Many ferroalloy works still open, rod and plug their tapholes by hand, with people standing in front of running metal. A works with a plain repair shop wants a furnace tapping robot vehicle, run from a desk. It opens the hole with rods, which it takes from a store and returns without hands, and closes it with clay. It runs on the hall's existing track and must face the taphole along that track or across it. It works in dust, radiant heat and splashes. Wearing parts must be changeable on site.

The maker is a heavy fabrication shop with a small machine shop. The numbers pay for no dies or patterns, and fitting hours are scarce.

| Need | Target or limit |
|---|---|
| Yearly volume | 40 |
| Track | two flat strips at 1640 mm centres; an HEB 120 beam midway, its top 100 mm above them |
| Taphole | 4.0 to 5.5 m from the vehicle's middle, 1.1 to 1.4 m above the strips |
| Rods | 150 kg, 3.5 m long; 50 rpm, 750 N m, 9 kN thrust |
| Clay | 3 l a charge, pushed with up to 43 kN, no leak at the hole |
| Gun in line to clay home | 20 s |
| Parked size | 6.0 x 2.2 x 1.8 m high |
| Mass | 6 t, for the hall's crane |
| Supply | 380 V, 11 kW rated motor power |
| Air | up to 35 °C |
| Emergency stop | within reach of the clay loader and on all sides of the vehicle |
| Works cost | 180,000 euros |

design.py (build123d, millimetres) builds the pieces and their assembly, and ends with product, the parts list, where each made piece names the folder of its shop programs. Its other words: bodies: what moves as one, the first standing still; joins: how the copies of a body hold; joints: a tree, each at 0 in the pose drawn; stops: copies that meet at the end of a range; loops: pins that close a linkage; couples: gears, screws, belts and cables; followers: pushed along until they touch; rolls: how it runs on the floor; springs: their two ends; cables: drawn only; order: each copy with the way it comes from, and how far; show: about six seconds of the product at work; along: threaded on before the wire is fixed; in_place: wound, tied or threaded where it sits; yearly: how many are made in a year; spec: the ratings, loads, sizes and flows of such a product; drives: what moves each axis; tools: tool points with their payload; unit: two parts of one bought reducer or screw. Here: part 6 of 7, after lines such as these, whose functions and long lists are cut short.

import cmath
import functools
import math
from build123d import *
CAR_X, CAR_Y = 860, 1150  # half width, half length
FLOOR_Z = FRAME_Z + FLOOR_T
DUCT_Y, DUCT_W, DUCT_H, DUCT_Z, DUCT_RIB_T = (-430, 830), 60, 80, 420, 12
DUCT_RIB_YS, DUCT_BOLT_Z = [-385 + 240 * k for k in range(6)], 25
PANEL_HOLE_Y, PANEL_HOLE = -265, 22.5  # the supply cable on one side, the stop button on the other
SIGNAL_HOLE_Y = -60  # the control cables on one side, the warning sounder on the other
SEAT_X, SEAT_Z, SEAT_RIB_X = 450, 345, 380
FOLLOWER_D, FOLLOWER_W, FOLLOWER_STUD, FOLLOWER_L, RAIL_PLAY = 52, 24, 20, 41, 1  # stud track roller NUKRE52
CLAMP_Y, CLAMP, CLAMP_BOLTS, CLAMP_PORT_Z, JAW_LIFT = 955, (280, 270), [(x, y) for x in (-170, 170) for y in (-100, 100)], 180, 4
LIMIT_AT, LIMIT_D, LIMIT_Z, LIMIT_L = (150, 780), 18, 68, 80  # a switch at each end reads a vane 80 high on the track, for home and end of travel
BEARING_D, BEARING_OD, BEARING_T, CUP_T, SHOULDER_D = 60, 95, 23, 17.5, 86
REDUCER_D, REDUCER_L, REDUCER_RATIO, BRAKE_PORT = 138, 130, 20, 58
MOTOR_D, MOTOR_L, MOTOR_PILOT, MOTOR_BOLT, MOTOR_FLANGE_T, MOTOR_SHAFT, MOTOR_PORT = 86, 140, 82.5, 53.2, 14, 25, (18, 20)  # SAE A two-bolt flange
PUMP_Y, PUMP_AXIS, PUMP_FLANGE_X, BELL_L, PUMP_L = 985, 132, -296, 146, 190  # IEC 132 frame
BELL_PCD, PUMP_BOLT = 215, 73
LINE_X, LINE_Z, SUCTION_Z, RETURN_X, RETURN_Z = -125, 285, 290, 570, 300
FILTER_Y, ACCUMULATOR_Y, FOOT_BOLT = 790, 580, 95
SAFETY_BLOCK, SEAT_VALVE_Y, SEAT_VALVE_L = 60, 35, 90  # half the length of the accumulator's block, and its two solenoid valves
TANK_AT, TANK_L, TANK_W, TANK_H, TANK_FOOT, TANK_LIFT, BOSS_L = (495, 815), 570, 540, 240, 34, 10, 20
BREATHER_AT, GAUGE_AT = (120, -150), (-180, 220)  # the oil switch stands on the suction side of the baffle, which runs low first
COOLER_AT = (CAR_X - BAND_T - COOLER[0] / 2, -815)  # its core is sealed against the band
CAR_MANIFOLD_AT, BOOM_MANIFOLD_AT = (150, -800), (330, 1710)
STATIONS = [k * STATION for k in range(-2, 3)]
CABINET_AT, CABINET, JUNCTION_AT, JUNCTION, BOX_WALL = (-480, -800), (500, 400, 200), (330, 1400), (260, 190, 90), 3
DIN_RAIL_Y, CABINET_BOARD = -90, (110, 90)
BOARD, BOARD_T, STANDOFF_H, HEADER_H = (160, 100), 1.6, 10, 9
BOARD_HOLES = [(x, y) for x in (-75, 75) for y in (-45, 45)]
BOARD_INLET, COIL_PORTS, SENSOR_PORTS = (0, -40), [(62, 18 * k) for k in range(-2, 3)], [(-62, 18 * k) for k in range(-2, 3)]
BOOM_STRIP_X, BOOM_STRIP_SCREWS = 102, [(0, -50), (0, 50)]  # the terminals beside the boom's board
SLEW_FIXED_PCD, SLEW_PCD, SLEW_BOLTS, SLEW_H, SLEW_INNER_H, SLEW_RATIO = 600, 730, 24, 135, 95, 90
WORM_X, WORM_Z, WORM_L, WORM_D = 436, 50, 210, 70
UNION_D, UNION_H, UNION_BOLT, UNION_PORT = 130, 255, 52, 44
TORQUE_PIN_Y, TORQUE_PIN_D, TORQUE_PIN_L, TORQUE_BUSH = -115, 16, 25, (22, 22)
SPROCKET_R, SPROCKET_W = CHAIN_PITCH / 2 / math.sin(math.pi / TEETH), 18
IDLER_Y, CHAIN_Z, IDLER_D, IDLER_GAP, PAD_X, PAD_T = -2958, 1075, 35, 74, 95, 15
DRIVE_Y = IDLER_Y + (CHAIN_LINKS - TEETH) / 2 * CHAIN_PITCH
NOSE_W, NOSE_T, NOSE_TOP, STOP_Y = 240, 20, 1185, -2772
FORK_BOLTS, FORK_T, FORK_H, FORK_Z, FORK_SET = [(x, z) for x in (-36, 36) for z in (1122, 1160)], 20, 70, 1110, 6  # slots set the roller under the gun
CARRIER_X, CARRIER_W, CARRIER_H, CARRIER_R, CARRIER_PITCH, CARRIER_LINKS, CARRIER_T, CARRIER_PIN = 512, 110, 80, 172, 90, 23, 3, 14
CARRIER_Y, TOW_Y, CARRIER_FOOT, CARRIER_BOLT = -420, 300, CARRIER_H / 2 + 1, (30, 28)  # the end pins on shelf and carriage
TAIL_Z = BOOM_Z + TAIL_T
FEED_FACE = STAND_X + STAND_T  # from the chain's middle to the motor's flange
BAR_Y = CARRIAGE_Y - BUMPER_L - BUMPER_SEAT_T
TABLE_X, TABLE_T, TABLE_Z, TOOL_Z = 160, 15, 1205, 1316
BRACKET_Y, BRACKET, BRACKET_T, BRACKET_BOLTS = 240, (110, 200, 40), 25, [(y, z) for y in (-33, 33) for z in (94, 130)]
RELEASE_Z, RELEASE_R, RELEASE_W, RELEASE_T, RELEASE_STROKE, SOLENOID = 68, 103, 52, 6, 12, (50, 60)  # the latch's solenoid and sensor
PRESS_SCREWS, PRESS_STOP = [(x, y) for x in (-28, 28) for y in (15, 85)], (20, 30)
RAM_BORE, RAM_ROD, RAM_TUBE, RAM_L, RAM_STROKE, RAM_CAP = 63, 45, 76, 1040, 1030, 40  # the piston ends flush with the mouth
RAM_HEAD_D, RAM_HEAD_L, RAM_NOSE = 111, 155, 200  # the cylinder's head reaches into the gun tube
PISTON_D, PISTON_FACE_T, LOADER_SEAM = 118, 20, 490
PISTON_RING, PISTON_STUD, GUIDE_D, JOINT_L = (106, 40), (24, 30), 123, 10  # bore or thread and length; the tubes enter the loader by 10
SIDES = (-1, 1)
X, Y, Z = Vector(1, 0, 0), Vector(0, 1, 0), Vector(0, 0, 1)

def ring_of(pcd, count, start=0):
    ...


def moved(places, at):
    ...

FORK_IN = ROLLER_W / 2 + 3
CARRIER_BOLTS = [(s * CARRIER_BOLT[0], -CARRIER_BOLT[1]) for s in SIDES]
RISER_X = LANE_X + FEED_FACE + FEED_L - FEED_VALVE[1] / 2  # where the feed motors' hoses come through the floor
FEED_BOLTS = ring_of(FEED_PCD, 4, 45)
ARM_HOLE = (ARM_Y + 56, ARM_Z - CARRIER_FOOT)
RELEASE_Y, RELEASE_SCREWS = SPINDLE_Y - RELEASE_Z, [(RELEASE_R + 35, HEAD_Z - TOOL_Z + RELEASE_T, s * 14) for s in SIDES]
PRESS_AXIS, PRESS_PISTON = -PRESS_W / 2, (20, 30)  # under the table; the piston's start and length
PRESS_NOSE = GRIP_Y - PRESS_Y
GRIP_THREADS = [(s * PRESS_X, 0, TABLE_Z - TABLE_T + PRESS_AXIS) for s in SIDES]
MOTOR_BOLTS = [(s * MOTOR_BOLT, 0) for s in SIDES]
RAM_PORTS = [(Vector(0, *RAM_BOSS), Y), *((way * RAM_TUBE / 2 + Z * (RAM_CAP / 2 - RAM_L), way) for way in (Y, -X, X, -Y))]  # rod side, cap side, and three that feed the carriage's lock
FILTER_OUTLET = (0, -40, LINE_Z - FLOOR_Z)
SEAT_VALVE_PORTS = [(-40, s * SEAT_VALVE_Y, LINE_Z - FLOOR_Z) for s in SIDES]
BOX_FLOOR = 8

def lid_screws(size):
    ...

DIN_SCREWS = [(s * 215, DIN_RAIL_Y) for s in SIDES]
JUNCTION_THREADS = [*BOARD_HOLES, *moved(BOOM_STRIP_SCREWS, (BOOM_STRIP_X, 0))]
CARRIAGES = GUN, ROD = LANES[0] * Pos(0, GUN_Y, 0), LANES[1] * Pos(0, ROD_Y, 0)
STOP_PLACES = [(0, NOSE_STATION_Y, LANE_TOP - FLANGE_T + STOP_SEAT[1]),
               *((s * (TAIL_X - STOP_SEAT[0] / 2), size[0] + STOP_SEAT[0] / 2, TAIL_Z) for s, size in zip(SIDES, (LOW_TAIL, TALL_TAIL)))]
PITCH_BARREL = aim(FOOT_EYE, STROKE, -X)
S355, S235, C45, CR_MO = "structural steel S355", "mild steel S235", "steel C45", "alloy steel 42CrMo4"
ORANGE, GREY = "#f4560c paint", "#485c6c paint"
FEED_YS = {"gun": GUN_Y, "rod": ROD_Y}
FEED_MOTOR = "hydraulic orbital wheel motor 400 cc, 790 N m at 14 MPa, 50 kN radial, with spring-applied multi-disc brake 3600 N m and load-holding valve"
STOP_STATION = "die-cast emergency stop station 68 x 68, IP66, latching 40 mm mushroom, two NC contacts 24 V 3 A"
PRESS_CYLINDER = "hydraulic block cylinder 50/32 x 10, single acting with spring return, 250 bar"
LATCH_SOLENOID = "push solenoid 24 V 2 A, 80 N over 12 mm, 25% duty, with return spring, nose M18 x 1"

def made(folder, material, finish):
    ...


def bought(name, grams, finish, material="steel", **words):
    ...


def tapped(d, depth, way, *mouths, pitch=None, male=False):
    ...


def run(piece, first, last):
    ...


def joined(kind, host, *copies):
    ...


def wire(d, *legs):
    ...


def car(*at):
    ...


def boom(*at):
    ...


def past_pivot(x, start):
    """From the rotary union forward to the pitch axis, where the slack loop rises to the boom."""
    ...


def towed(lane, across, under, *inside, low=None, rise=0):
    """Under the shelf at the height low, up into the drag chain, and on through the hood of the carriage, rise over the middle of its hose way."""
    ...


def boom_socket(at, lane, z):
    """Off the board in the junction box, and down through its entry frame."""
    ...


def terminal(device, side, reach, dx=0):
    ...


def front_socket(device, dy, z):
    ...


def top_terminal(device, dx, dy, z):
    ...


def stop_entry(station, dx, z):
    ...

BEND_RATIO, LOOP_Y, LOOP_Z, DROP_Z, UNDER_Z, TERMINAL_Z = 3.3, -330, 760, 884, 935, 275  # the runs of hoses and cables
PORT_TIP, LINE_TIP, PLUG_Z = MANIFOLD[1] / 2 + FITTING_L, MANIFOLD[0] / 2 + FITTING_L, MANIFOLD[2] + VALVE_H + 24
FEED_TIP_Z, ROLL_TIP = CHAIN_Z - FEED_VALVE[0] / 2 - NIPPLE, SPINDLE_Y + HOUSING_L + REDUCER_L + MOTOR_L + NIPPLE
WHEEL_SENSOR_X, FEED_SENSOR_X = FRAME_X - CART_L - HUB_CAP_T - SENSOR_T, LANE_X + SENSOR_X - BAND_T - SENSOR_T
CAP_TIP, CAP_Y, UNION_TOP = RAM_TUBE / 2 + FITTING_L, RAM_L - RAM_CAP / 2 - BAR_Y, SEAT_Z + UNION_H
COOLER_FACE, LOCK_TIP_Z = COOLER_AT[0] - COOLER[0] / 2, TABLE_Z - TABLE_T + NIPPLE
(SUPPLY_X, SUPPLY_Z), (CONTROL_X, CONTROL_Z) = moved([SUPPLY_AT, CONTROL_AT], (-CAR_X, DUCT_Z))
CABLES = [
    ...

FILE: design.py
    wire(5, car(*terminal("controller", 1, 65, -60), (-420, -825, 350), (-455, -640, 350), (-455, 515, 350), (-455, 515, 488), (250, 515, 488),
                (250, TANK_AT[1] + GAUGE_AT[1], 488), (TANK_AT[0] + GAUGE_AT[0] - 16, TANK_AT[1] + GAUGE_AT[1], 488))),
    wire(5, car(*terminal("controller", 1, 65, -50), (-410, -825, 360), (-445, -640, 360), (-445, 700, 360), (-300, FILTER_Y, 400), (LINE_X - 36, FILTER_Y, 400))),
    wire(6, car(*terminal("relay", 1, 90, -6), (-490, -740, 372), (-490, -560, 372), (-400, -530, 398), (620, -530, 398), (620, -PANEL_HOLE_Y, 398),
                (760, -PANEL_HOLE_Y, DUCT_Z - 10), (CAR_X - 47, -PANEL_HOLE_Y, DUCT_Z - 10))),
    wire(5, car(*terminal("controller", 1, 65, -20), (-380, -825, 372), (-478, -700, 372), (-478, -572, 372), (-400, -542, 398), (632, -542, 398), (632, -SIGNAL_HOLE_Y, 398),
                (760, -SIGNAL_HOLE_Y, DUCT_Z - 10), (CAR_X - 47, -SIGNAL_HOLE_Y, DUCT_Z - 10))),
    *(wire(5, car(*(start := terminal("controller", 1, 65, -35 + 5 * t)), (*start[1][:2], 330 + 5 * t), (-470, -640, 330 + 5 * t), (-470, t * 250, 330 + 5 * t), (-470, t * 250, FLOOR_Z),
                  (-300, t * 250, FLOOR_Z), *((-CAR_MANIFOLD_AT[0], t * y, z) for y, z in ((250, CLAMP_PORT_Z), (510, CLAMP_PORT_Z), (560, 200))),
                  *((t * LIMIT_AT[0], t * LIMIT_AT[1], z) for z in (200, LIMIT_Z + LIMIT_L)))) for t in SIDES),
    # the pump's pressure control, the shut-off valve and the dump valve
    wire(5, car(*terminal("controller", 1, 65, -10), (-370, -825, 352), (-437, -640, 352), (-437, 670, 352), (-300, 690, 455), (-20, 690, 455), (-20, PUMP_Y - 25, 455))),
    *(wire(5, car(*(start := terminal("controller", 1, 65, 5 - 5 * t)), (*start[1][:2], 352), (-425 - 4 * t, -640, 352),
                  *((x, ACCUMULATOR_Y + t * SEAT_VALVE_Y, z) for x, z in ((-425 - 4 * t, 352), (-320, LINE_Z), (LINE_X - 40 - SEAT_VALVE_L, LINE_Z))))) for t in SIDES),
    # from the control desk: its stop loop, its reset, and its Ethernet with the pump's start and stop
    *(wire(5, car(*((CONTROL_X, y, CONTROL_Z + 5.2 * t) for y in (DUCT_RIB_YS[-1] - DUCT_RIB_T / 2 - 8, 60)), *((x, y, DUCT_Z - 10 + 5.2 * t) for x, y in
                  ((CONTROL_X - 16, 0), (CONTROL_X - 16, SIGNAL_HOLE_Y), (-640, SIGNAL_HOLE_Y))), (-640, -440, 365 + 6 * t), (-640, -700, 365 + 6 * t), *front_socket(device, dy, 410 + 6 * t)))
      for t, device, dy in ((-1, "relay", -16), (0, "relay", -8), (1, "controller", 12))),
    # the cooler's fans; power and bus to the slip ring; the stop loop and the tool latch to the slip ring
    wire(7, car(*top_terminal("terminals", 0, 0, 385), (-275, -770, 385), (-150, -770, 385), (-90, -770, 460), (460, -770, 460), *((x, COOLER_AT[1], 480) for x in (560, COOLER_FACE)))),
    wire(10, car(*terminal("terminals", 1, 110, 10), (-265, -680, 330), (-265, -570, 330), (-100, -570, 330), (0, -570, 278), (0, 22, 278), (0, 22, SEAT_Z - 30))),
    wire(8, car(*terminal("terminals", 1, 110), (-275, -680, 340), (-275, -556, 340), (-100, -556, 340), (0, -556, 288), (0, -22, 288), (0, -22, SEAT_Z - 30))),
    # slip ring to the boom, and its valves and sensors
    wire(8, past_pivot(0, (0, 0, UNION_TOP + 40)), boom((0, LOOP_Y, 945), (0, 100, 945), (135, 400, 945), (135, 1150, 945), (40, 1430, 945), (40, 1430, 1240),
            *boom_socket(BOARD_INLET, 2, 1240)[::-1])),
    *(wire(5, boom(*boom_socket(at, k, 1255 + 8 * k), (BOOM_MANIFOLD_AT[0] + x, BOOM_MANIFOLD_AT[1], 1255 + 8 * k), (BOOM_MANIFOLD_AT[0] + x, BOOM_MANIFOLD_AT[1], TAIL_Z + PLUG_Z)))
      for k, (at, x) in enumerate(zip(COIL_PORTS, STATIONS))),
    wire(5, boom(*boom_socket(SENSOR_PORTS[0], 0, 1190), (135, DRIVE_Y, 1190), (135, DRIVE_Y, CHAIN_Z), (FEED_SENSOR_X, DRIVE_Y, CHAIN_Z))),
    wire(5, boom(*boom_socket(SENSOR_PORTS[1], 1, 1200), (60, 1455, 1200), (60, 1455, 945), (-100, DRIVE_Y, 945), (-100, DRIVE_Y, CHAIN_Z), (-FEED_SENSOR_X, DRIVE_Y, CHAIN_Z))),
    wire(5, boom(*boom_socket(SENSOR_PORTS[2], 2, 1210), (80, 1470, 1210), (80, 1470, 920), (-135, 1150, 945), (-135, 400, 945), (-16, 200, 925), (-16, -20, 925),
                 (-16, -20, 860)), ("pitch barrel", PITCH_BARREL, (0, 88, 170), (0, 88, 200))),
    wire(5, *towed(0, 0, [*boom_socket(SENSOR_PORTS[3], 3, 1220), (100, 1490, 1220), (100, 1490, 935), (-135, 1490, 935), (-135, 1250, 935), (-CARRIER_X, 1250, 935)],
                   (55, None, ARM_HOLE[1]), (55, 540, ARM_HOLE[1]), (0, 540, TOOL_Z), (0, RAM_L - BAR_Y, TOOL_Z))),
    wire(5, *towed(1, 0, [*boom_socket(SENSOR_PORTS[4], 4, 1230), (RISER_X + 26, DRIVE_Y, 1230), (RISER_X + 26, DRIVE_Y, 950), (RISER_X + 26, 1380, 950), (CARRIER_X, 1240,
            950)], (165, None, ARM_HOLE[1] + 14), (100, None, 1420), *((0, ROLL_TIP - 32, z) for z in (1420, TOOL_Z + MOTOR_D / 2)), rise=14)),
    # slip ring to the boom's terminals; from there to the three stop stations in turn, in silicone cable, and to the tool latch's solenoid and sensor
    wire(8, past_pivot(-18, (-18, 0, UNION_TOP + 40)), boom((-18, LOOP_Y, 945), (-18, 100, 945), (123, 405, 945), (123, 1148, 945), (28, 1432, 945), (28, 1432, 1252),
            *boom_socket((BOOM_STRIP_X, -30), 2, 1252)[::-1])),
    wire(6, boom(*boom_socket((BOOM_STRIP_X, 0), 3.5, 1272), (115, 1515, 1272), (115, 1515, 940), (140, 1600, 940), (140, STOP_PLACES[2][1], 940), *stop_entry(2, -4, 940)[::-1])),
    wire(6, boom(*stop_entry(2, 4, 930), (0, STOP_PLACES[2][1], 930), (0, STOP_PLACES[1][1], 945), *stop_entry(1, 4, 945)[::-1])),
    wire(6, boom(*stop_entry(1, -4, 948), (-650, 1560, 948), (-650, 1150, 948), (-150, 1150, 948), (-150, 200, 948), (-85, 100, 948), (-85, 0, 984), (-116, -100, 981),
                 (-116, STOP_Y, 981), *stop_entry(0, 0, 985)[::-1])),
    wire(6, *towed(1, 0, [*boom_socket((BOOM_STRIP_X, 30), 4.6, 1286), (60, 1515, 1286), (60, 1515, 922), (150, 1515, 922), (150, 1200, 945), (CARRIER_X, 1200, 930)],
                   *((145, y, ARM_HOLE[1] - 14) for y in (None, 100)), *((145, y, 1400) for y in (0, RELEASE_Y)), (145, RELEASE_Y, TOOL_Z + SOLENOID[0] / 2), rise=-14)),
    wire(5, ("rod carriage", ROD, *((x, RELEASE_Y, z) for x, z in ((130, TOOL_Z + SOLENOID[0] / 2), (130, 1530), (0, 1530), (0, TOOL_Z + RELEASE_R + LIMIT_L))))),
]

product = {
    "name": "Furnace tapping robot vehicle",
    "yearly": 40,
    "pieces": {
        "Ring seat": made("ring_seat", S355, ORANGE),
        "Seat rib": made("seat_rib", S355, ORANGE),
        "Bulkhead": made("bulkhead", S355, ORANGE),
        "Ledge": made("ledge", S355, ORANGE),
        "Side beam": made("side_beam", S355, ORANGE),
        "Beam cap": made("beam_cap", S355, ORANGE),
        "Wheel plate": made("wheel_plate", S355, ORANGE),
        "End beam": made("end_beam", S355, ORANGE),
        "Bogie plate": made("bogie_plate", S355, ORANGE),
        "Roller hanger": made("roller_hanger", S355, ORANGE),
        "Hanger shim": made("hanger_shim", S235, ORANGE),
        "Hanger screw": {"bought": "ISO4762 M10x40"},
        "Bogie bolt": {"bought": "ISO4017 M16x40"},
        "Guide rail": made("guide_rail", S355, ORANGE),
        "Tunnel wall": made("tunnel_wall", S355, ORANGE),
        "Guide ramp": made("guide_ramp", S355, ORANGE),
        "End plate": made("end_plate", S355, ORANGE),
        "Front floor": made("front_floor", S355, ORANGE),
        "Rear floor": made("rear_floor", S355, ORANGE),
        "Hook seat": made("hook_seat", S355, ORANGE),
        "Lifting lug": made("lifting_lug", S355, ORANGE),
        "Panel post": made("panel_post", S355, ORANGE),
        "Side band": made("side_band", S235, GREY),
        "Vent band": made("vent_band", S235, GREY),
        "End band": made("end_band", S235, GREY),
        "Cover tab": made("cover_tab", S355, ORANGE),
        "Follower stud": bought("eccentric stud track roller NUKRE52, M20 x 1.5", 220, "steel", threads=tapped(FOLLOWER_STUD, 22, -Z, (0, 0, FOLLOWER_L), pitch=1.5, male=True)),
        "Follower ring": bought("eccentric stud track roller NUKRE52, M20 x 1.5", 230, "steel"),
        "Follower nut": bought("prevailing-torque nut ISO 10513 M20 x 1.5", 62, "zinc steel", threads=tapped(FOLLOWER_STUD, 18, Z, (0, 0, 0), pitch=1.5)),
        "Rail clamp": bought("spring-applied centring rail clamp for a 120 flange, guided jaws 270 long, holds 45 kN along and 60 kN across, lifted by oil at 10 to 16 MPa or by its release screw",
                             45000, "black paint"),
        "Clamp bolt": {"bought": "ISO4017 M16x40"},
        "Travel sensor": bought("inductive proximity sensor M18 x 1, 12 mm range, 24 V 0.3 W, normally closed", 70, "nickel", material="brass",
                                threads=tapped(LIMIT_D, LIMIT_L - 15, Z, (0, 0, 0), pitch=1, male=True)),
        "Travel sensor nut": bought("lock nut M18 x 1", 7, "nickel", material="brass", threads=tapped(LIMIT_D, 4, Z, (0, 0, 0), pitch=1)),
        "Guide plate": made("guide_plate", S355, ORANGE),
        "Guide plate bolt": {"bought": "ISO4762 M10x30", "finish": ORANGE},
        "Buffer flange": made("buffer_flange", S355, ORANGE),
        "Buffer stub": made("buffer_stub", S355, ORANGE),
        "Buffer bolt": {"bought": "ISO4762 M10x20", "finish": ORANGE},
        "Hook plate": made("hook_plate", S355, ORANGE),
        "Hook screw": {"bought": "ISO4762 M10x30", "finish": ORANGE},
        "Cartridge": made("cartridge", S355, ORANGE),
        "Bearing cup": bought("taper roller bearing 32012, 60 x 95 x 23", 210, "ground steel", material="bearing steel 100Cr6"),
        "Bearing cone": bought("taper roller bearing 32012, 60 x 95 x 23", 390, "ground steel", material="bearing steel 100Cr6"),
        "Shaft seal": bought("rotary shaft seal 70 x 95 x 10, FKM", 45, "black rubber", material="rubber FKM"),
        "Drive axle": made("drive_axle", CR_MO, "blackened steel"),
        "Idle axle": made("idle_axle", CR_MO, "blackened steel"),
        "Spindle housing": made("spindle_housing", S355, ORANGE),
        "Spindle cup": bought("taper roller bearing 32016, 80 x 125 x 29", 420, "ground steel", material="bearing steel 100Cr6"),
        "Spindle cone": bought("taper roller bearing 32016, 80 x 125 x 29", 850, "ground steel", material="bearing steel 100Cr6"),
        "Spindle seal": bought("rotary shaft seal 100 x 125 x 12, FKM", 80, "black rubber", material="rubber FKM"),
        "Spindle": made("spindle", CR_MO, "blackened steel"),
        "Spindle screw": {"bought": "ISO4762 M12x40"},
        "Lock nut": bought("self-locking shaft nut KM12, M60 x 2", 170, "steel", threads=tapped(BEARING_D, 11, Z, (0, 0, 0), pitch=2)),
        "Shaft key": bought("parallel key DIN6885 A 14 x 9 x 50, steel C45", 46, "steel"),
        "Hub key": bought("parallel key DIN6885 A 16 x 10 x 45, steel C45", 52, "steel"),
        "Reducer case": bought("planetary reducer 20:1, 1000 N m, with spring-applied multi-disc brake", 9000, "grey paint",
                               threads=tapped(12, 24, Z, *((x, y, -REDUCER_L) for x, y in MOTOR_BOLTS))),
        "Reducer carrier": bought("planetary reducer 20:1, 1000 N m, with spring-applied multi-disc brake", 1500, "steel"),
        "Reducer sun": bought("planetary reducer 20:1, 1000 N m, with spring-applied multi-disc brake", 900, "steel"),
        "Reducer screw": {"bought": "ISO4762 M10x140"},
        "Orbit motor": bought("hydraulic orbital motor 32 cc, 55 N m at 14 MPa, SAE A flange, with shuttle valve and multi-turn absolute encoder", 4400, "black paint"),
        "Orbit rotor": bought("hydraulic orbital motor 32 cc, 55 N m at 14 MPa, SAE A flange, with shuttle valve and multi-turn absolute encoder", 1200, "steel"),
        "Slew motor": bought("hydraulic orbital motor 125 cc, 240 N m at 14 MPa, SAE A flange", 4900, "black paint"),
        "Slew rotor": bought("hydraulic orbital motor 125 cc, 240 N m at 14 MPa, SAE A flange", 1300, "steel"),
        "Motor screw": {"bought": "ISO4762 M12x35"},
        "Hub cap": made("hub_cap", S355, ORANGE),
        "Hub cap bolt": {"bought": "ISO4017 M10x25"},
        "Marker screw": bought("magnetic position marker screw M12 x 22", 35, "steel", threads=tapped(12, 22, -Z, (0, 0, 0), male=True)),
        "Angle sensor": bought("touchless multi-turn absolute encoder 24 V 1 W, RS-485", 70, "black plastic", material="aluminium"),
        "Sensor screw": {"bought": "ISO4762 M4x10"},
        "Cartridge bolt": {"bought": "ISO4017 M12x40"},
        "Wheel": made("wheel", C45, ORANGE),
        "Wheel cap": made("wheel_cap", S355, ORANGE),
        "Cap bolt": {"bought": "ISO4017 M10x30", "finish": ORANGE},
        "Pump motor": bought("IEC induction motor 132M B34, 11 kW, 1460 rpm, 380 V, with thermistors", 57000, "blue paint",
                             threads=tapped(12, 16, -X, *((0, y, PUMP_AXIS + z) for y, z in ring_of(BELL_PCD, 4, 45)))),
        "Pump motor rotor": bought("IEC induction motor 132M B34, 11 kW, 1460 rpm, 380 V, with thermistors", 23000, "steel"),
        "Coupling": bought("jaw coupling size 28, 160 N m, keyed bores 38 and 22.22", 1500, "steel"),
        "Bell housing": bought("pump bell housing, IEC 132 to SAE B", 2600, "aluminium", material="aluminium",
                               threads=tapped(12, 22, -Z, *((s * PUMP_BOLT, 0, BELL_L) for s in SIDES))),
        "Bell bolt": {"bought": "ISO4017 M12x30"},
        "Pump": bought("variable axial piston pump 33 cc, SAE B, with pressure sensor and electro-proportional pressure control 2 to 15 MPa, 24 V 0.8 A", 16000, "black paint"),
        "Pump rotor": bought("variable axial piston pump 33 cc, SAE B, with pressure sensor and electro-proportional pressure control 2 to 15 MPa, 24 V 0.8 A", 4000, "steel"),
        "Pump screw": {"bought": "ISO4762 M12x35"},
        "Motor foot bolt": {"bought": "ISO4017 M10x40"},
        "Motor foot washer": {"bought": "ISO7089 M10"},
        "Motor foot nut": {"bought": "ISO4032 M10"},
        "Line fitting": bought("straight stud coupling ISO 8434-1, M22 x 1.5", 65, "zinc steel", threads=tapped(22, 12, -Z, (0, 0, 0), pitch=1.5, male=True)),
        "Tank shell": made("tank_shell", S235, ORANGE),
        "Tank front": made("tank_front", S235, ORANGE),
        "Tank end": made("tank_end", S235, ORANGE),
        "Tank baffle": made("tank_baffle", S235, "steel"),
        "Tank lid": made("tank_lid", S235, ORANGE),
        "Cleaning cover": bought("oil tank cleaning cover DIN 24339, 324 bolt circle, with its NBR gasket", 2100, "aluminium", material="aluminium"),
        "Cleaning cover bolt": {"bought": "ISO4017 M10x20"},
        "Suction boss": made("suction_boss", S355, ORANGE),
        "Return boss": made("return_boss", S355, ORANGE),
        "Drain plug": bought("magnetic drain plug M22 x 1.5", 60, "zinc steel", threads=tapped(22, 12, -Z, (0, 0, 0), pitch=1.5, male=True)),
        "Suction fitting": bought("straight stud coupling ISO 8434-1, M33 x 2", 130, "zinc steel", threads=tapped(33, 12, -Z, (0, 0, 0), pitch=2, male=True)),
        "Tank bolt": {"bought": "ISO4017 M8x16"},
        "Breather": bought("filler breather M20 x 1.5 with dipstick", 130, "zinc steel", threads=tapped(20, 12, -Z, (0, 0, 0), pitch=1.5, male=True)),
        "Oil switch": bought("oil level and temperature switch M20 x 1.5, 24 V", 150, "zinc steel", threads=tapped(20, 12, -Z, (0, 0, 0), pitch=1.5, male=True)),

        "Pressure filter": bought("pressure filter 10 micron, 60 l/min, with clogging switch", 5200, "grey paint", threads=tapped(22, 15, Y, FILTER_OUTLET, pitch=1.5)),
        "Check valve": bought("stud check valve ISO 8434-1, M22 x 1.5, 60 l/min, 25 MPa, opens at 0.05 MPa", 230, "zinc steel",
                              threads=tapped(22, 12, -Z, (0, 0, 0), pitch=1.5, male=True)),
        "Accumulator": bought("diaphragm accumulator 2 l, 21 MPa, on a safety block with relief valve and two valve cavities", 10000, "black paint",
                              threads=tapped(22, 15, X, *SEAT_VALVE_PORTS, pitch=1.5)),
        "Shut-off valve": bought("solenoid seat valve M22 x 1.5, normally closed, 60 l/min, 24 V 0.7 A, with position switch", 450, "black paint",
                                 threads=tapped(22, 12, -Z, (0, 0, 0), pitch=1.5, male=True)),
        "Dump valve": bought("solenoid seat valve M22 x 1.5, normally open, 40 l/min, 24 V 0.7 A, with position switch", 450, "black paint",
                             threads=tapped(22, 12, -Z, (0, 0, 0), pitch=1.5, male=True)),
        "Block bolt": {"bought": "ISO4017 M8x20"},
        "Oil cooler": bought("air-blast oil cooler 9 kW at 40 K, 60 l/min, with thermostat and two fans 24 V 95 W", 17000, "aluminium", material="aluminium"),
        "Cooler bolt": {"bought": "ISO4017 M8x20"},
        "Manifold": made("manifold", C45, "zinc steel"),
        "Valve": bought("proportional directional valve ISO 4401-03, 40 l/min, two coils 24 V 0.8 A", 2000, "black paint"),
        "Valve screw": {"bought": "ISO4762 M5x50"},
        "Port fitting": bought("straight stud coupling ISO 8434-1, M18 x 1.5", 55, "zinc steel", threads=tapped(18, 12, -Z, (0, 0, 0), pitch=1.5, male=True)),
        "Roll fitting": bought("straight stud coupling ISO 8434-1, 15L, M18 x 1.5", 70, "zinc steel", threads=tapped(18, 12, -Z, (0, 0, 0), pitch=1.5, male=True)),
        "Port plug": bought("screw plug M18 x 1.5", 40, "zinc steel", threads=tapped(18, 12, -Z, (0, 0, 0), pitch=1.5, male=True)),
        "Line plug": bought("screw plug M22 x 1.5", 60, "zinc steel", threads=tapped(22, 12, -Z, (0, 0, 0), pitch=1.5, male=True)),
        "Manifold screw": {"bought": "ISO4762 M8x110"},
        "Cabinet": bought("steel enclosure 500 x 400 x 200, IP65, with mounting plate and cable entry frames", 14000, "light grey paint",
                          threads=[*tapped(5, 14, -Z, *((u, v, CABINET[2]) for u, v in lid_screws(CABINET))), *tapped(3, BOX_FLOOR, Z, *moved(BOARD_HOLES, CABINET_BOARD)),
                                   *tapped(5, BOX_FLOOR, Z, *DIN_SCREWS)]),
        "Junction box": bought("die-cast enclosure 260 x 190 x 90, IP65, with cable entry frame", 1700, "light grey paint", material="aluminium",
                               threads=[*tapped(5, 14, -Z, *((u, v, JUNCTION[2]) for u, v in lid_screws(JUNCTION))), *tapped(3, BOX_FLOOR, Z, *JUNCTION_THREADS)]),
        "Enclosure screw": {"bought": "ISO4762 M8x16"},
        "Din rail": bought("top-hat rail EN 60715, 35 x 7.5 x 460", 160, "zinc steel"),
        "Din rail screw": {"bought": "ISO4762 M5x8"},
        "Earth terminal": bought("earth terminal block 10 mm2, bonds to the rail", 40, "light grey plastic", material="PC"),
        "Terminal strip": bought("terminal strip for 24 V and bus, with fuse terminals 10 A for the fans and 4 A for the electronics", 120, "light grey plastic", material="PC"),
        "Breaker": bought("motor circuit breaker 25 A, three poles", 350, "light grey plastic", material="PC"),
        "Contactor": bought("contactor 25 A, coil 24 V, with mirror contact", 420, "light grey plastic", material="PC"),
        "Power supply": bought("rail power supply 380 V to 24 V, 480 W, with fuses", 1300, "light grey plastic", material="PC"),
        "Fuse block": bought("rail fuse block with three fuses 5 A, quick acting", 90, "light grey plastic", material="PC"),
        "Safety relay": bought("two-channel emergency stop relay 24 V with monitored manual reset, three contacts 8 A", 200, "light grey plastic", material="PC"),
        "Controller": bought("motion PLC 24 V 10 W with RS-485, Ethernet, thermistor input and separately fed outputs 2.5 A", 600, "light grey plastic", material="PC"),
        "Earth lug": bought("ring cable lug 6 mm2, M8", 3, "copper", material="copper"),
        "Earth bolt": {"bought": "ISO4017 M8x12"},
        "Standoff": bought("brass board pillar M3 x 10 with stud", 2.2, "brass", material="brass",
                           threads=[*tapped(3, 6, -Z, (0, 0, 0), male=True), *tapped(3, 6, -Z, (0, 0, STANDOFF_H))]),
        "Driver board": made("driver_board", "FR4", "green"),
        "Board screw": {"bought": "ISO4762 M3x6"},
        "Boom terminals": bought("terminal block, ten poles 10 A, with fixing flanges", 60, "light grey plastic", material="PA6"),
        "Boom terminal screw": {"bought": "ISO4762 M3x10"},
        "Cabinet lid": bought("steel enclosure 500 x 400 x 200, IP65, with mounting plate and cable entry frames", 3000, "light grey paint"),
        "Junction lid": bought("die-cast enclosure 260 x 190 x 90, IP65, with cable entry frame", 400, "light grey paint", material="aluminium"),
        "Lid screw": {"bought": "ISO4762 M5x12"},
        "Slew housing": bought("enclosed worm slewing gearbox 90:1, 665 raceway, sealed, self-locking, holds 50 kN m", 125000, ORANGE,
                               threads=tapped(12, 24, Y, *((WORM_X + x, -WORM_L, WORM_Z) for x, _ in MOTOR_BOLTS))),
        "Slew ring": bought("enclosed worm slewing gearbox 90:1, 665 raceway, sealed, self-locking, holds 50 kN m", 95000, "steel",
                            threads=tapped(16, 30, -Z, *((x, y, SLEW_H) for x, y in ring_of(SLEW_PCD, SLEW_BOLTS)))),
        "Slew worm": bought("enclosed worm slewing gearbox 90:1, 665 raceway, sealed, self-locking, holds 50 kN m", 10000, "steel"),
        "Slew seat bolt": {"bought": "ISO4017 M16x120"},
        "Slew dowel": bought("hardened dowel pin ISO 8734, 16 x 40", 62, "ground steel"),
        "Centre deck": made("centre_deck", S235, ORANGE),
        "Centre deck bolt": {"bought": "ISO4017 M8x20", "finish": ORANGE},
        "Side deck": made("side_deck", S235, ORANGE),
        "Side lid": made("side_lid", S235, ORANGE),
        "Lid strip": made("lid_strip", S235, ORANGE),
        "Side lid bolt": {"bought": "ISO4017 M8x25", "finish": ORANGE},
        "Upstand bolt": {"bought": "ISO4017 M8x20", "finish": ORANGE},
        "Upstand nut": {"bought": "ISO4032 M8", "finish": ORANGE},
        "Side panel": made("side_panel", S235, GREY),
        "Duct": made("duct", S235, ORANGE),
        "Duct rib": made("duct_rib", S355, ORANGE),
        "Duct end": made("duct_end", S355, ORANGE),
        "Supply grommet": bought("rubber grommet for a 22.5 hole, 9 mm panel", 4, "black rubber", material="rubber EPDM"),
        "Supply inlet": bought("panel inlet M32, five poles 32 A", 180, "black plastic", material="brass",
                               threads=tapped(32, 20, -Z, (0, 0, 0), pitch=1.5, male=True)),
        "Inlet nut": bought("lock nut M32 x 1.5", 15, "brass", material="brass", threads=tapped(32, 6, Z, (0, 0, 0), pitch=1.5)),
        "Control inlet": bought("hybrid panel socket M17 for Ethernet and ten signal cores, M20 x 1.5", 45, "nickel", material="brass",
                                threads=tapped(20, 20, -Z, (0, 0, 0), pitch=1.5, male=True)),
        "Control nut": bought("lock nut M20 x 1.5", 7, "brass", material="brass", threads=tapped(20, 5, Z, (0, 0, 0), pitch=1.5)),
        "Stop button": bought("latching mushroom stop switch M22, two NC contacts 24 V 3 A", 56, "red plastic", material="PA6",
                              threads=tapped(22, 16, -Z, (0, 0, 0), pitch=1.5, male=True)),
        "Stop nut": bought("latching mushroom stop switch M22, two NC contacts 24 V 3 A", 4, "grey plastic", material="PA6", threads=tapped(22, 6, Z, (0, 0, 0), pitch=1.5)),
        "Sounder": bought("flashing panel buzzer M22, 24 V 1 W", 26, "yellow plastic", material="PC", threads=tapped(22, 16, -Z, (0, 0, 0), pitch=1.5, male=True)),
        "Sounder nut": bought("flashing panel buzzer M22, 24 V 1 W", 4, "grey plastic", material="PA6", threads=tapped(22, 6, Z, (0, 0, 0), pitch=1.5)),
        "Panel bolt": {"bought": "ISO4017 M10x25", "finish": GREY},
        "Duct cover": made("duct_cover", S235, GREY),
        "Duct screw": {"bought": "ISO4017 M6x16", "finish": GREY},
        "Deck cover": made("deck_cover", S235, ORANGE),
        "Drip lip": made("drip_lip", S235, ORANGE),
        "Handle": made("handle", "stainless steel 304", "stainless steel"),
        "Handle collar": made("handle_collar", "stainless steel 304", "stainless steel"),
        "Cover screw": {"bought": "ISO4762 M10x20", "finish": ORANGE},
        "Turret flange": made("turret_flange", S355, ORANGE),
        "Cheek": made("cheek", S355, ORANGE),
        "Turret wing": made("turret_wing", S355, ORANGE),
        "Turret wing bolt": {"bought": "ISO4017 M8x12", "finish": ORANGE},
        "Cheek gusset": made("cheek_gusset", S355, ORANGE),
        "Turret web": made("turret_web", S355, ORANGE),
        "Turret lug": made("turret_lug", S355, ORANGE),
        "Turret bolt": {"bought": "ISO4017 M16x50", "finish": ORANGE},
        "Access plug": bought("ribbed rubber plug for a 50 hole", 25, "black rubber", material="rubber NBR"),
        "Union stem": bought("rotary union, two passages 21 MPa, with slip ring 18 x 10 A and absolute encoder", 8000, "steel",
                             threads=tapped(10, 20, Z, *ring_of(2 * UNION_BOLT, 4, 45))),
        "Union housing": bought("rotary union, two passages 21 MPa, with slip ring 18 x 10 A and absolute encoder", 15000, "black paint"),
        "Union bush": bought("sintered bronze bush 16 x 22 x 22", 27, "bronze", material="sintered bronze"),
        "Union screw": bought("shoulder screw ISO 7379, 16 x 25, M12", 85, "blackened steel", threads=tapped(12, 18, -Z, (0, 0, -TORQUE_PIN_L), male=True)),
        "Union stem bolt": {"bought": "ISO4017 M10x40"},
        "Pitch barrel": bought("hydraulic cylinder 125/70 x 180, eye ends for 50 mm pins, 160 bar, with counterbalance valves and position transducer", 28000, ORANGE),
        "Pitch rod": bought("hydraulic cylinder 125/70 x 180, eye ends for 50 mm pins, 160 bar, with counterbalance valves and position transducer", 17000, "chrome"),
        "Cylinder pin": made("cylinder_pin", CR_MO, ORANGE),
        "Cylinder pin bolt": {"bought": "ISO4017 M10x30", "finish": ORANGE},
        "Boom plate": made("boom_plate", S355, ORANGE),
        "Lane foot": made("lane_foot", S355, ORANGE),
        "Lane web": made("lane_web", S355, ORANGE),
        "Wear strip": made("wear_strip", "wear steel 450 HB", ORANGE),
        "Strip screw": {"bought": "ISO10642 M6x16", "finish": ORANGE},
        "Lane top": made("lane_top", S355, ORANGE),
        "Nose top": made("nose_top", S355, ORANGE),
        "Chain rail": made("chain_rail", S355, ORANGE),
        "Gun nose": made("gun_nose", S355, ORANGE),
        "Rod nose": made("rod_nose", S355, ORANGE),
        "Nose tie": made("nose_tie", S355, ORANGE),
        "Nose rib": made("nose_rib", S355, ORANGE),
        "Nose shelf": made("nose_shelf", S355, ORANGE),
        "Nose prop": made("nose_prop", S355, ORANGE),
        "Nose stop": made("nose_stop", S355, ORANGE),
        "Tail floor": made("tail_floor", S355, ORANGE),
        "Tail wall": made("tail_wall", S355, ORANGE),
        "Rod stop": made("rod_stop", S355, ORANGE),
        "Stop seat": made("stop_seat", S355, ORANGE),
        "Stop ledge": made("stop_ledge", S355, ORANGE),
        "Stop box": bought(STOP_STATION, 330, "yellow paint", material="aluminium"),
        "Stop head": bought(STOP_STATION, 50, "red paint", material="aluminium"),
        "Stop box screw": {"bought": "ISO4762 M4x12"},
        "Outrigger": made("outrigger", S355, ORANGE),
        "Outrigger knee": made("outrigger_knee", S355, ORANGE),
        "Blanket strap": made("blanket_strap", S235, ORANGE),
        "Blanket stud": made("blanket_stud", S235, ORANGE),
        "Boom lug": made("boom_lug", S355, ORANGE),
        "Cradle": made("cradle", S355, ORANGE),
        "Cradle hub": made("cradle_hub", S355, ORANGE),
        "Pivot bush": made("pivot_bush", "phosphor bronze", "bronze"),
        "Pivot pin": made("pivot_pin", CR_MO, ORANGE),
        "Grease nipple": bought("grease nipple M8x1, DIN 71412 A, straight", 4.4, "zinc steel", threads=tapped(8, 5.5, -Z, (0, 0, 0), pitch=1, male=True)),
        "Pivot pin bolt": {"bought": "ISO4017 M10x30", "finish": ORANGE},
        "Idler sprocket": bought("chain idler sprocket 20A-1, 13 teeth, on a sealed full-complement roller bearing, static rating 98 kN, bore 35", 2300, "steel"),
        "Idler race": bought("chain idler sprocket 20A-1, 13 teeth, on a sealed full-complement roller bearing, static rating 98 kN, bore 35", 500, "steel"),
        "Idler axle": made("idler_axle", CR_MO, "blackened steel"),
        "Idler sleeve": made("idler_sleeve", S355, ORANGE),
        "Idler pad": made("idler_pad", S355, ORANGE),
        "Idler screw": {"bought": "ISO4762 M10x30", "finish": ORANGE},
        "Roller fork": made("roller_fork", S355, ORANGE),
        "Support roller": made("support_roller", C45, "steel"),
        "Roller bush": bought("flanged sintered bronze bush 20 x 26 x 25", 45, "bronze", material="sintered bronze"),
        "Roller pin": bought("shoulder screw ISO 7379, 20 x 130, M16", 430, "blackened steel", threads=tapped(16, 22, -Z, (0, 0, -2 * FORK_IN - FORK_T), male=True)),
        "Fork washer": {"bought": "ISO7089 M12", "finish": ORANGE},
        "Fork bolt": {"bought": "ISO4017 M12x40", "finish": ORANGE},
        "Stand foot": made("stand_foot", S355, ORANGE),
        "Stand upright": made("stand_upright", S355, ORANGE),
        "Stand washer": {"bought": "ISO7089 M16"},
        "Stand bolt": {"bought": "ISO4017 M16x40"},
        "Tension screw": {"bought": "ISO4017 M12x80", "finish": ORANGE},
        "Tension nut": {"bought": "ISO4035 M12", "finish": ORANGE},
        "Feed motor": bought(FEED_MOTOR, 25000, "black paint", threads=tapped(12, 24, -Z, *FEED_BOLTS)),
        "Feed rotor": bought(FEED_MOTOR, 9000, "steel", threads=tapped(12, 25, -Z, (0, 0, FEED_FACE + SPROCKET_W / 2 - 1))),
        "Feed motor screw": {"bought": "ISO4762 M12x45"},
        "Drive sprocket": bought("sprocket 20A-1, 13 teeth, hardened, splined bore ISO 14 8 x 46 x 54", 2400, "steel"),
        "Shaft washer": made("shaft_washer", S355, ORANGE),
        "Sensor bracket": made("sensor_bracket", S235, ORANGE),
        "Sensor bracket screw": {"bought": "ISO4762 M8x16"},
        "Feed chain": bought("heavy roller chain 20AH-1, through-hardened pins, breaks at 140 kN, 290 pitches", 41000, "#665654 paint"),
        "Gun table": made("gun_table", S355, ORANGE),
        "Carriage table": made("carriage_table", S355, ORANGE),
        "Press stop": made("press_stop", S355, ORANGE),
        "Press cylinder": bought(PRESS_CYLINDER, 3500, "blackened steel", threads=tapped(10, 18, -Z, *PRESS_SCREWS)),
        "Press rod": bought(PRESS_CYLINDER, 900, "chrome", threads=tapped(16, 20, Y, (0, PRESS_NOSE, PRESS_AXIS), male=True)),
        "Press screw": {"bought": "ISO4762 M10x30"},
        "Carriage clamp": bought("hydraulic caliper clamp for a 16 bar, jaws 320 long, opposed pistons with spring return, holds 80 kN at 14 MPa", 33500, "black paint",
                                 threads=tapped(16, 24, Y, *GRIP_THREADS)),
        "Carriage bar": made("carriage_bar", S355, ORANGE),
        "Bumper seat": made("bumper_seat", S355, ORANGE),
        "Chain anchor": made("chain_anchor", S355, ORANGE),
        "Gun bulkhead": made("gun_bulkhead", S355, ORANGE),
        "Gun gusset": made("gun_gusset", S355, ORANGE),
        "Head plate": made("head_plate", S355, ORANGE),
        "Spindle stand": made("spindle_stand", S355, ORANGE),
        "Spindle gusset": made("spindle_gusset", S355, ORANGE),
        "Bumper": bought("rubber buffer 62 x 18 on a plate 110 x 66", 380, ORANGE),
        "Bumper screw": {"bought": "ISO4762 M8x20", "finish": ORANGE},
        "Roller bracket": made("roller_bracket", S355, ORANGE),
        "Track stud": bought("combined track roller bearing 88.4, with eccentric side roller and stud", 1900, "steel", threads=tapped(12, 24, -Z, (0, 0, BRACKET_T - 2))),
        "Track roller": bought("combined track roller bearing 88.4, with eccentric side roller and stud", 1400, "steel"),
        "Track bolt": {"bought": "ISO4017 M12x25", "finish": ORANGE},
        "Bracket bolt": {"bought": "ISO4017 M12x55", "finish": ORANGE},
        "Jack lug": made("jack_lug", S355, ORANGE),
        "Jack screw": {"bought": "ISO4017 M12x55", "finish": ORANGE},
        "Jack nut": {"bought": "ISO4032 M12", "finish": ORANGE},
        "Bar cap": made("bar_cap", S355, ORANGE),
        "Bar cap bolt": {"bought": "ISO4017 M12x30", "finish": ORANGE},
        "Ram barrel": bought("hydraulic cylinder 63/45 x 1030, head flange, 160 bar, with position transducer", 28000, ORANGE,
                             threads=[thread for mouth, way in RAM_PORTS for thread in tapped(18, 15, -way, mouth, pitch=1.5)]),
        "Ram rod": bought("hydraulic cylinder 63/45 x 1030, head flange, 160 bar, with position transducer", 15000, "chrome", threads=tapped(24, 36, Z, (0, 0, RAM_NOSE), male=True)),
        "Push rod": made("push_rod", S355, GREY),
        "Rod guide": made("rod_guide", S355, GREY),
        "Clay piston": {**made("clay_piston", S355, GREY), "threads": tapped(PISTON_STUD[0], PISTON_STUD[1] + 4, Z, (0, 0, PISTON_FACE_T), pitch=2)},
        "Piston ring": made("piston_ring", "phosphor bronze", "bronze"),
        "Piston face": {**made("piston_face", C45, GREY), "threads": tapped(PISTON_STUD[0], PISTON_STUD[1] - 4, Z, (0, 0, PISTON_FACE_T + 4), pitch=2, male=True)},
        "Gun tube": made("gun_tube", S355, GREY),
        "Gun ring": made("gun_ring", S355, GREY),
        "Gun flange": made("gun_flange", S355, GREY),
        "Short fin": made("short_fin", S355, GREY),
        "Long fin": made("long_fin", S355, GREY),
        "Loader": made("loader", S355, GREY),
        "Mouth flange": made("mouth_flange", S355, GREY),
        "Crest": made("crest", S355, GREY),
        "Keel": made("keel", S355, GREY),
        "Loader rib": made("loader_rib", S355, GREY),
        "Loader gusset": made("loader_gusset", S355, GREY),
        "Gun bolt": {"bought": "ISO4017 M16x70"},
        "Barrel": made("barrel", S355, GREY),
        "Barrel gusset": made("barrel_gusset", S355, GREY),
        "Barrel bolt": {"bought": "ISO4017 M20x55", "finish": GREY},
        "Barrel nut": {"bought": "ISO4032 M20", "finish": GREY},
        "Gun hood": made("gun_hood", S235, ORANGE),
        "Gun hood front": made("gun_hood_front", S235, ORANGE),
        "Gun hood end": made("gun_hood_end", S235, ORANGE),
        "Hood grommet": bought("rubber grommet for a 58 hole, 3 mm panel", 7, "black rubber", material="rubber EPDM"),
        "Gun arm post": made("gun_arm_post", S355, ORANGE),
        "Gun arm": made("gun_arm", S235, ORANGE),
        "Gun hood bolt": {"bought": "ISO4017 M8x16", "finish": ORANGE},
        "Hood clip screw": {"bought": "ISO4017 M8x16", "finish": ORANGE},
        "Hood clip nut": {"bought": "ISO4032 M8"},
        "Socket hub": made("socket_hub", S355, ORANGE),
        "Socket sleeve": made("socket_sleeve", S355, ORANGE),
        "Socket funnel": made("socket_funnel", S355, ORANGE),
        "Socket cap": made("socket_cap", S355, ORANGE),
        "Catch spring": bought("compression spring, wire 6, outside 66, free length 110, 15 N/mm", 170, "blackened steel", material="spring steel"),
        "Catch plunger": made("catch_plunger", C45, "blackened steel"),
        "Socket pin": bought("heavy spring pin ISO 8752 20 x 150", 220, "blackened steel", material="spring steel"),
        "Latch lug": made("latch_lug", S355, ORANGE),
        "Tool latch": made("tool_latch", "wear steel 450 HB", ORANGE),
        "Latch pin": bought("heavy spring pin ISO 8752 8 x 32", 8, "blackened steel", material="spring steel"),
        "Latch spring": bought("compression spring, wire 1.25, outside 10, free length 37, 4.1 N/mm", 3, "blackened steel", material="spring steel"),
        "Release bracket": made("release_bracket", S235, ORANGE),
        "Release screw": {"bought": "ISO4762 M8x14"},
        "Latch solenoid": bought(LATCH_SOLENOID, 700, "zinc steel", threads=tapped(LIMIT_D, RELEASE_T, -Z, (0, 0, 0), pitch=1, male=True)),
        "Latch plunger": bought(LATCH_SOLENOID, 100, "steel"),
        "Latch sensor": bought("inductive proximity sensor M18 x 1, 12 mm range, 24 V 0.3 W, normally open", 70, "nickel", material="brass",
                               threads=tapped(LIMIT_D, LIMIT_L - 15, Z, (0, 0, 0), pitch=1, male=True)),  # sees the latch's tail once a turn, only while the nose is down
        "Latch sensor nut": bought("lock nut M18 x 1", 7, "nickel", material="brass", threads=tapped(LIMIT_D, 4, Z, (0, 0, 0), pitch=1)),
        "Rod hood": made("rod_hood", S235, ORANGE),
        "Rod hood front": made("rod_hood_front", S235, ORANGE),
        "Rod hood end": made("rod_hood_end", S235, ORANGE),
        "Rod arm post": made("rod_arm_post", S355, ORANGE),
        "Rod arm": made("rod_arm", S235, ORANGE),
        "Rod hood screw": {"bought": "ISO4017 M10x20", "finish": ORANGE},
        "Left shelf": made("left_shelf", S235, ORANGE),
        "Right shelf": made("right_shelf", S235, ORANGE),
        "Left shelf end": made("left_shelf_end", S235, ORANGE),
        "Right shelf end": made("right_shelf_end", S235, ORANGE),
        "End box": made("end_box", S235, ORANGE),
        "End box wall": made("end_box_wall", S235, ORANGE),
        "Shelf grommet": bought("rubber edge grommet 90 x 70, 4 mm panel", 13, "black rubber", material="rubber EPDM"),
        "Carrier end": bought("enclosed steel drag chain 80 x 110, pitch 90, bend radius 172, 23 links", 380, "zinc steel",
                              threads=tapped(8, 12, Z, *((x, y, -CARRIER_FOOT) for x, y in CARRIER_BOLTS))),
        "Carrier outer link": bought("enclosed steel drag chain 80 x 110, pitch 90, bend radius 172, 23 links", 900, "zinc steel"),
        "Carrier inner link": bought("enclosed steel drag chain 80 x 110, pitch 90, bend radius 172, 23 links", 780, "zinc steel"),
        "Carrier bolt": {"bought": "ISO4017 M8x16", "finish": ORANGE},
        "Shelf bolt": {"bought": "ISO4017 M8x20", "finish": ORANGE},
        "Shield back": made("shield_back", S355, ORANGE),
        "Shield edge": made("shield_edge", S355, ORANGE),
        "Ear screw": {"bought": "ISO4762 M8x20", "finish": ORANGE},
        "Heat shield": bought("ceramic fibre board 1260 C, 25 thick, cut to size, with silicone heat paint", 3700, "#e8500f paint", material="ceramic"),
        "Blanket": bought("ceramic fibre mat 1260 C, 40 thick, cut to size, with silicone heat paint", 7400, "#e8500f paint", material="ceramic"),
        "Shield spacer": bought("steel spacer sleeve 25 x 9 x 25", 84, "zinc steel"),
        "Blanket spacer": bought("steel spacer sleeve 25 x 9 x 40", 134, "zinc steel"),
        "Shield washer": made("shield_washer", S235, ORANGE),
        "Shield screw": {"bought": "ISO4762 M8x35", "finish": ORANGE},
        "Blanket screw": {"bought": "ISO4762 M8x55", "finish": ORANGE},
        "Gun guard": made("gun_guard", S235, ORANGE),
        "Nose guard": made("nose_guard", S235, ORANGE),
        "Guard screw": {"bought": "ISO10642 M6x16", "finish": ORANGE},
        "Guard cap screw": {"bought": "ISO4762 M6x16", "finish": ORANGE},
        "Low tail cover": made("low_tail_cover", S235, ORANGE),
        "Low tail end": made("low_tail_end", S235, ORANGE),
        "Tall tail cover": made("tall_tail_cover", S235, ORANGE),
        "Tall tail end": made("tall_tail_end", S235, ORANGE),
        "Tail cover screw": {"bought": "ISO4017 M10x20", "finish": ORANGE},
    },
    "bodies": {
        "car": ["Ring seat-1"],
        "rod carriage": ["Spindle housing-1", "Spindle cup-1", "Bearing cup-9", "Spindle seal-1", "Reducer case-3", *run("Reducer screw", 9, 12), "Orbit motor-3", *run("Motor screw", 5, 6),
            *run("Spindle screw", 1, 6), *run("Shaft washer", 7, 10), "Carriage table-1", *run("Carriage bar", 3, 4), *run("Bumper seat", 5, 8), "Chain anchor-2",
            "Head plate-1", "Spindle stand-1", *run("Spindle gusset", 1, 2), *run("Cover tab", 17, 20), *run("Bumper", 5, 8), *run("Bumper screw", 17, 32),
            *run("Roller bracket", 5, 8), *run("Track stud", 5, 8), *run("Track roller", 5, 8), *run("Track bolt", 5, 8), *run("Bracket bolt", 17, 32), "Rod hood-1",
            "Rod hood front-1", "Rod hood end-1", "Hood grommet-2", *run("Rod arm post", 1, 2), "Rod arm-1", *run("Rod hood screw", 1, 4), "Carrier end-4",
            *run("Carrier bolt", 7, 8), *run("Jack lug", 5, 8), *run("Jack screw", 5, 8), *run("Jack nut", 5, 8), *run("Bar cap", 3, 4), *run("Bar cap bolt", 3, 4),
            "Release bracket-1", *run("Release screw", 1, 2), "Latch solenoid-1", "Latch sensor-1", "Latch sensor nut-1"],
        "left front wheel": [*run("Bearing cone", 1, 2), "Drive axle-1", "Lock nut-1", *run("Shaft key", 1, 2), *run("Hub key", 1, 2), "Reducer carrier-1", "Wheel-1", "Wheel cap-1",
            *run("Cap bolt", 1, 2)],
        "right front wheel": [*run("Bearing cone", 3, 4), "Drive axle-2", "Lock nut-2", *run("Shaft key", 3, 4), *run("Hub key", 3, 4), "Reducer carrier-2", "Wheel-2", "Wheel cap-2",
            *run("Cap bolt", 3, 4)],
        "left rear wheel": [*run("Bearing cone", 5, 6), "Idle axle-1", "Lock nut-3", *run("Hub key", 5, 6), "Marker screw-1", "Wheel-3", "Wheel cap-3", *run("Cap bolt", 5, 6)],
        "right rear wheel": [*run("Bearing cone", 7, 8), "Idle axle-2", "Lock nut-4", *run("Hub key", 7, 8), "Marker screw-2", "Wheel-4", "Wheel cap-4", *run("Cap bolt", 7, 8)],
        "spindle": ["Spindle cone-1", "Bearing cone-9", "Spindle-1", "Lock nut-5", *run("Shaft key", 5, 6), *run("Hub key", 9, 10), "Reducer carrier-3", *run("Cap bolt", 9, 10),
            "Socket hub-1", "Socket sleeve-1", "Socket funnel-1", "Socket cap-1", "Socket pin-1", "Catch spring-1", *run("Latch lug", 1, 2), "Latch pin-1", "Latch spring-1"],
        "tool latch": ["Tool latch-1"],
        "latch release": ["Latch plunger-1"],
        "tool catch": ["Catch plunger-1"],
        "left rotor": ["Reducer sun-1", "Orbit rotor-1"],
        "right rotor": ["Reducer sun-2", "Orbit rotor-2"],
        "spindle rotor": ["Reducer sun-3", "Orbit rotor-3"],
        "slew worm": ["Slew rotor-1", "Slew worm-1"],
        "gun sprocket": ["Marker screw-3", "Feed rotor-1", "Drive sprocket-1", "Shaft washer-1"],
        "rod sprocket": ["Marker screw-4", "Feed rotor-2", "Drive sprocket-2", "Shaft washer-2"],
        "boom": [*run("Angle sensor", 3, 4), *run("Sensor screw", 5, 8), *run("Line fitting", 5, 6), "Manifold-2", *run("Valve", 6, 10), *run("Valve screw", 21, 40),
            *run("Port fitting", 9, 16), *run("Roll fitting", 1, 2), *run("Line plug", 1, 2), *run("Manifold screw", 3, 4), "Junction box-1", *run("Enclosure screw", 5, 8), *run("Standoff", 5, 8),
            "Driver board-2", *run("Board screw", 5, 8), "Junction lid-1", *run("Lid screw", 5, 8), "Cylinder pin-2", *run("Cylinder pin bolt", 3, 4), "Boom plate-1",
            *run("Lane foot", 1, 2), *run("Lane web", 1, 4), *run("Wear strip", 1, 4), *run("Strip screw", 1, 64), *run("Lane top", 1, 2), *run("Nose top", 1, 2), *run("Chain rail", 1, 2),
            "Gun nose-1", "Rod nose-1", "Nose tie-1", *run("Nose rib", 1, 4), *run("Nose shelf", 1, 3), "Nose prop-1", *run("Nose stop", 1, 2), "Tail floor-1",
            "Tail wall-1", *run("Rod stop", 1, 2), *run("Outrigger knee", 1, 8), *run("Cover tab", 9, 16), *run("Outrigger", 1, 8), *run("Blanket strap", 1, 4),
            *run("Boom lug", 1, 2), *run("Cradle", 1, 2), *run("Cradle hub", 1, 2), *run("Pivot bush", 1, 4), *run("Idler race", 1, 2), *run("Idler axle", 1, 2),
            *run("Idler sleeve", 1, 4), *run("Idler pad", 1, 4), *run("Idler screw", 1, 4), "Roller fork-1", "Roller pin-1", *run("Fork washer", 1, 4), *run("Fork bolt", 1, 4),
            *run("Stand foot", 1, 2), *run("Stand upright", 1, 2), *run("Stand bolt", 1, 8), *run("Stand washer", 1, 8), *run("Feed motor", 1, 2),
            *run("Feed motor screw", 1, 8), *run("Sensor bracket", 1, 2), *run("Sensor bracket screw", 1, 4), *run("Feed chain", 1, 2), "Left shelf-1", "Right shelf-1",
            *run("End box", 1, 2), *run("End box wall", 1, 2), *run("Shelf grommet", 1, 2), *run("Carrier end", 1, 2), *run("Carrier bolt", 1, 4),
            *run("Shelf bolt", 1, 8), "Shield back-1", *run("Shield edge", 1, 2), *run("Ear screw", 1, 4), "Heat shield-1", "Blanket-1",
            *run("Shield spacer", 1, 6), *run("Blanket spacer", 1, 4), *run("Shield washer", 1, 10), *run("Shield screw", 1, 6), *run("Blanket screw", 1, 4),
            "Gun guard-1", "Nose guard-1", *run("Guard screw", 1, 4), *run("Guard cap screw", 1, 4), "Low tail cover-1", "Low tail end-1", "Tall tail cover-1", "Tall tail end-1",
            *run("Tail cover screw", 1, 8), *run("Tension screw", 1, 2), *run("Tension nut", 1, 2), "Boom terminals-1", *run("Boom terminal screw", 1, 2),
            "Left shelf end-1", "Right shelf end-1", *run("Blanket stud", 1, 2),
            "Stop seat-1", *run("Stop ledge", 1, 2), *run("Stop box", 1, 3), *run("Stop head", 1, 3), *run("Stop box screw", 1, 6)],
        "pump shaft": ["Pump motor rotor-1", "Coupling-1", "Pump rotor-1"],
        "turret": ["Slew ring-1", "Turret flange-1", *run("Cheek", 1, 4), *run("Turret wing", 1, 2), "Turret web-1", *run("Turret lug", 1, 2), *run("Turret bolt", 1, 24),
            *run("Cheek gusset", 1, 2), *run("Turret wing bolt", 1, 4),
            "Access plug-1", *run("Slew dowel", 3, 4), "Union bush-1", "Union screw-1", "Cylinder pin-1", *run("Cylinder pin bolt", 1, 2), *run("Pivot pin", 1, 2), *run("Grease nipple", 1, 2),
            *run("Pivot pin bolt", 1, 6)],
        "union": ["Union housing-1"],
        "pitch barrel": ["Pitch barrel-1"],
        "pitch rod": ["Pitch rod-1"],
        "gun idler": ["Idler sprocket-1"],
        "rod idler": ["Idler sprocket-2"],
        "support roller": ["Support roller-1", *run("Roller bush", 1, 2)],
        "gun carriage": [*run("Shaft washer", 3, 6), "Gun table-1", *run("Carriage bar", 1, 2), *run("Bumper seat", 1, 4), "Chain anchor-1", "Gun bulkhead-1",
            *run("Gun gusset", 1, 2), *run("Bumper", 1, 4), *run("Bumper screw", 1, 16), *run("Roller bracket", 1, 4), *run("Track stud", 1, 4),
            *run("Track roller", 1, 4), *run("Track bolt", 1, 4), *run("Bracket bolt", 1, 16), "Ram barrel-1", "Gun tube-1", *run("Gun ring", 1, 3), "Gun flange-1",
            *run("Short fin", 1, 8), *run("Long fin", 1, 8), "Loader-1", "Mouth flange-1", "Crest-1", "Keel-1", *run("Loader rib", 1, 6), *run("Loader gusset", 1, 2),
            *run("Gun bolt", 1, 8), "Barrel-1", "Mouth flange-2", *run("Barrel gusset", 1, 6), *run("Barrel bolt", 1, 3), *run("Barrel nut", 1, 3), "Gun hood-1",
            "Gun hood front-1", "Gun hood end-1", "Hood grommet-1", *run("Gun arm post", 1, 2), "Gun arm-1", *run("Gun hood bolt", 1, 6), "Carrier end-3",
            *run("Carrier bolt", 5, 6), *run("Jack lug", 1, 4), *run("Jack screw", 1, 4), *run("Jack nut", 1, 4), *run("Bar cap", 1, 2), *run("Bar cap bolt", 1, 2),
            *run("Hood clip screw", 1, 3), *run("Hood clip nut", 1, 3), *run("Port fitting", 17, 21), *run("Press stop", 1, 2), *run("Press cylinder", 1, 2), *run("Press screw", 1, 8)],
        "carriage clamp": ["Carriage clamp-1", *run("Press rod", 1, 2)],
        "clay ram": ["Ram rod-1", "Push rod-1", "Rod guide-1", "Clay piston-1", "Piston ring-1", "Piston face-1"],
        **{f"{lane} link {k + 1}": [f"Carrier {'inner' if k % 2 else 'outer'} link-{n * ((CARRIER_LINKS + 1 - k % 2) // 2) + k // 2 + 1}"] for n, lane in enumerate(FEED_YS)
           for k in range(CARRIER_LINKS)},
    },
    # Welds are MAG: stitched on fins, covers and hoods, continuous on frames, and continuous and leak-tested on the tank.
    # Every screw and the ram rod's thread are set with medium thread locker; hydraulic fittings carry their own seals.
    "joins": [
        *joined("weld", "Ring seat-1", *run("Seat rib", 1, 2), *run("Bulkhead", 1, 2)),
        *joined("weld", "Seat rib-1", *run("Bulkhead", 1, 2)),
        *joined("weld", "Seat rib-2", *run("Bulkhead", 1, 2)),
        *joined("weld", "Bulkhead-1", "Ledge-1", *run("Side beam", 1, 2), *run("Guide rail", 1, 2), "Front floor-1", *run("Panel post", 1, 2),
                "Side band-1", "Vent band-1", *run("Tunnel wall", 1, 2)),
        *joined("weld", "Bulkhead-2", "Ledge-2", *run("Side beam", 1, 2), *run("Guide rail", 1, 2), "Rear floor-1", *run("Panel post", 3, 4),
                *run("Side band", 2, 3), *run("Tunnel wall", 3, 4)),
        *joined("weld", "Side beam-1", "Beam cap-1", "Beam cap-3", "Wheel plate-1", "Wheel plate-3", "Lifting lug-1", "Lifting lug-3"),
        *joined("weld", "Side beam-2", "Beam cap-2", "Beam cap-4", "Wheel plate-2", "Wheel plate-4", "Lifting lug-2", "Lifting lug-4"),
        *joined("weld", "Wheel plate-1", "End beam-1", "End plate-1", "Front floor-1"),
        *joined("weld", "Wheel plate-2", "End beam-1", "End plate-2", "Front floor-1"),
        *joined("weld", "Wheel plate-3", "End beam-2", "End plate-3", "Rear floor-1"),
        *joined("weld", "Wheel plate-4", "End beam-2", "End plate-4", "Rear floor-1"),
        *joined("weld", "Guide rail-1", "Tunnel wall-1", "Tunnel wall-3", "Guide ramp-1", "Guide ramp-3"),
        *joined("weld", "Guide rail-2", "Tunnel wall-2", "Tunnel wall-4", "Guide ramp-2", "Guide ramp-4"),
        *joined("weld", "End beam-1", *run("Tunnel wall", 1, 2), *run("End plate", 1, 2), "Front floor-1"),
        *joined("weld", "End beam-2", *run("Tunnel wall", 3, 4), *run("End plate", 3, 4), "Rear floor-1"),
        *joined("weld", "Front floor-1", *run("Tunnel wall", 1, 2)),
        *joined("weld", "Rear floor-1", *run("Tunnel wall", 3, 4)),
        *joined("weld", "Beam cap-1", "Hook seat-1"),
        *joined("weld", "Beam cap-2", "Hook seat-2"),
        *joined("weld", "Beam cap-3", "Hook seat-3"),
        *joined("weld", "Beam cap-4", "Hook seat-4"),
        *joined("weld", "End plate-1", "End band-1"),
        *joined("weld", "End plate-2", "End band-1"),
        *joined("weld", "Side band-1", "End band-1", *run("Cover tab", 3, 4)),
        *joined("weld", "Vent band-1", "End band-1", *run("Cover tab", 1, 2)),
        *joined("weld", "End plate-3", "End band-2"),
        *joined("weld", "End plate-4", "End band-2"),
        *joined("weld", "Side band-2", "End band-2", *run("Cover tab", 5, 6)),
        *joined("weld", "Side band-3", "End band-2", *run("Cover tab", 7, 8)),
        *joined("weld", "Buffer flange-1", "Buffer stub-1"),
        *joined("weld", "Buffer flange-2", "Buffer stub-2"),
        *joined("weld", "Buffer flange-3", "Buffer stub-3"),
        *joined("weld", "Buffer flange-4", "Buffer stub-4"),
        *joined("press", "Cartridge-1", *run("Bearing cup", 1, 2), "Shaft seal-1"),
        *joined("press", "Cartridge-2", *run("Bearing cup", 3, 4), "Shaft seal-2"),
        *joined("press", "Cartridge-3", *run("Bearing cup", 5, 6), "Shaft seal-3"),
        *joined("press", "Cartridge-4", *run("Bearing cup", 7, 8), "Shaft seal-4"),
        *joined("press", "Spindle housing-1", "Spindle cup-1", "Bearing cup-9", "Spindle seal-1"),
        *joined("press", "Drive axle-1", *run("Bearing cone", 1, 2), *run("Shaft key", 1, 2), *run("Hub key", 1, 2)),
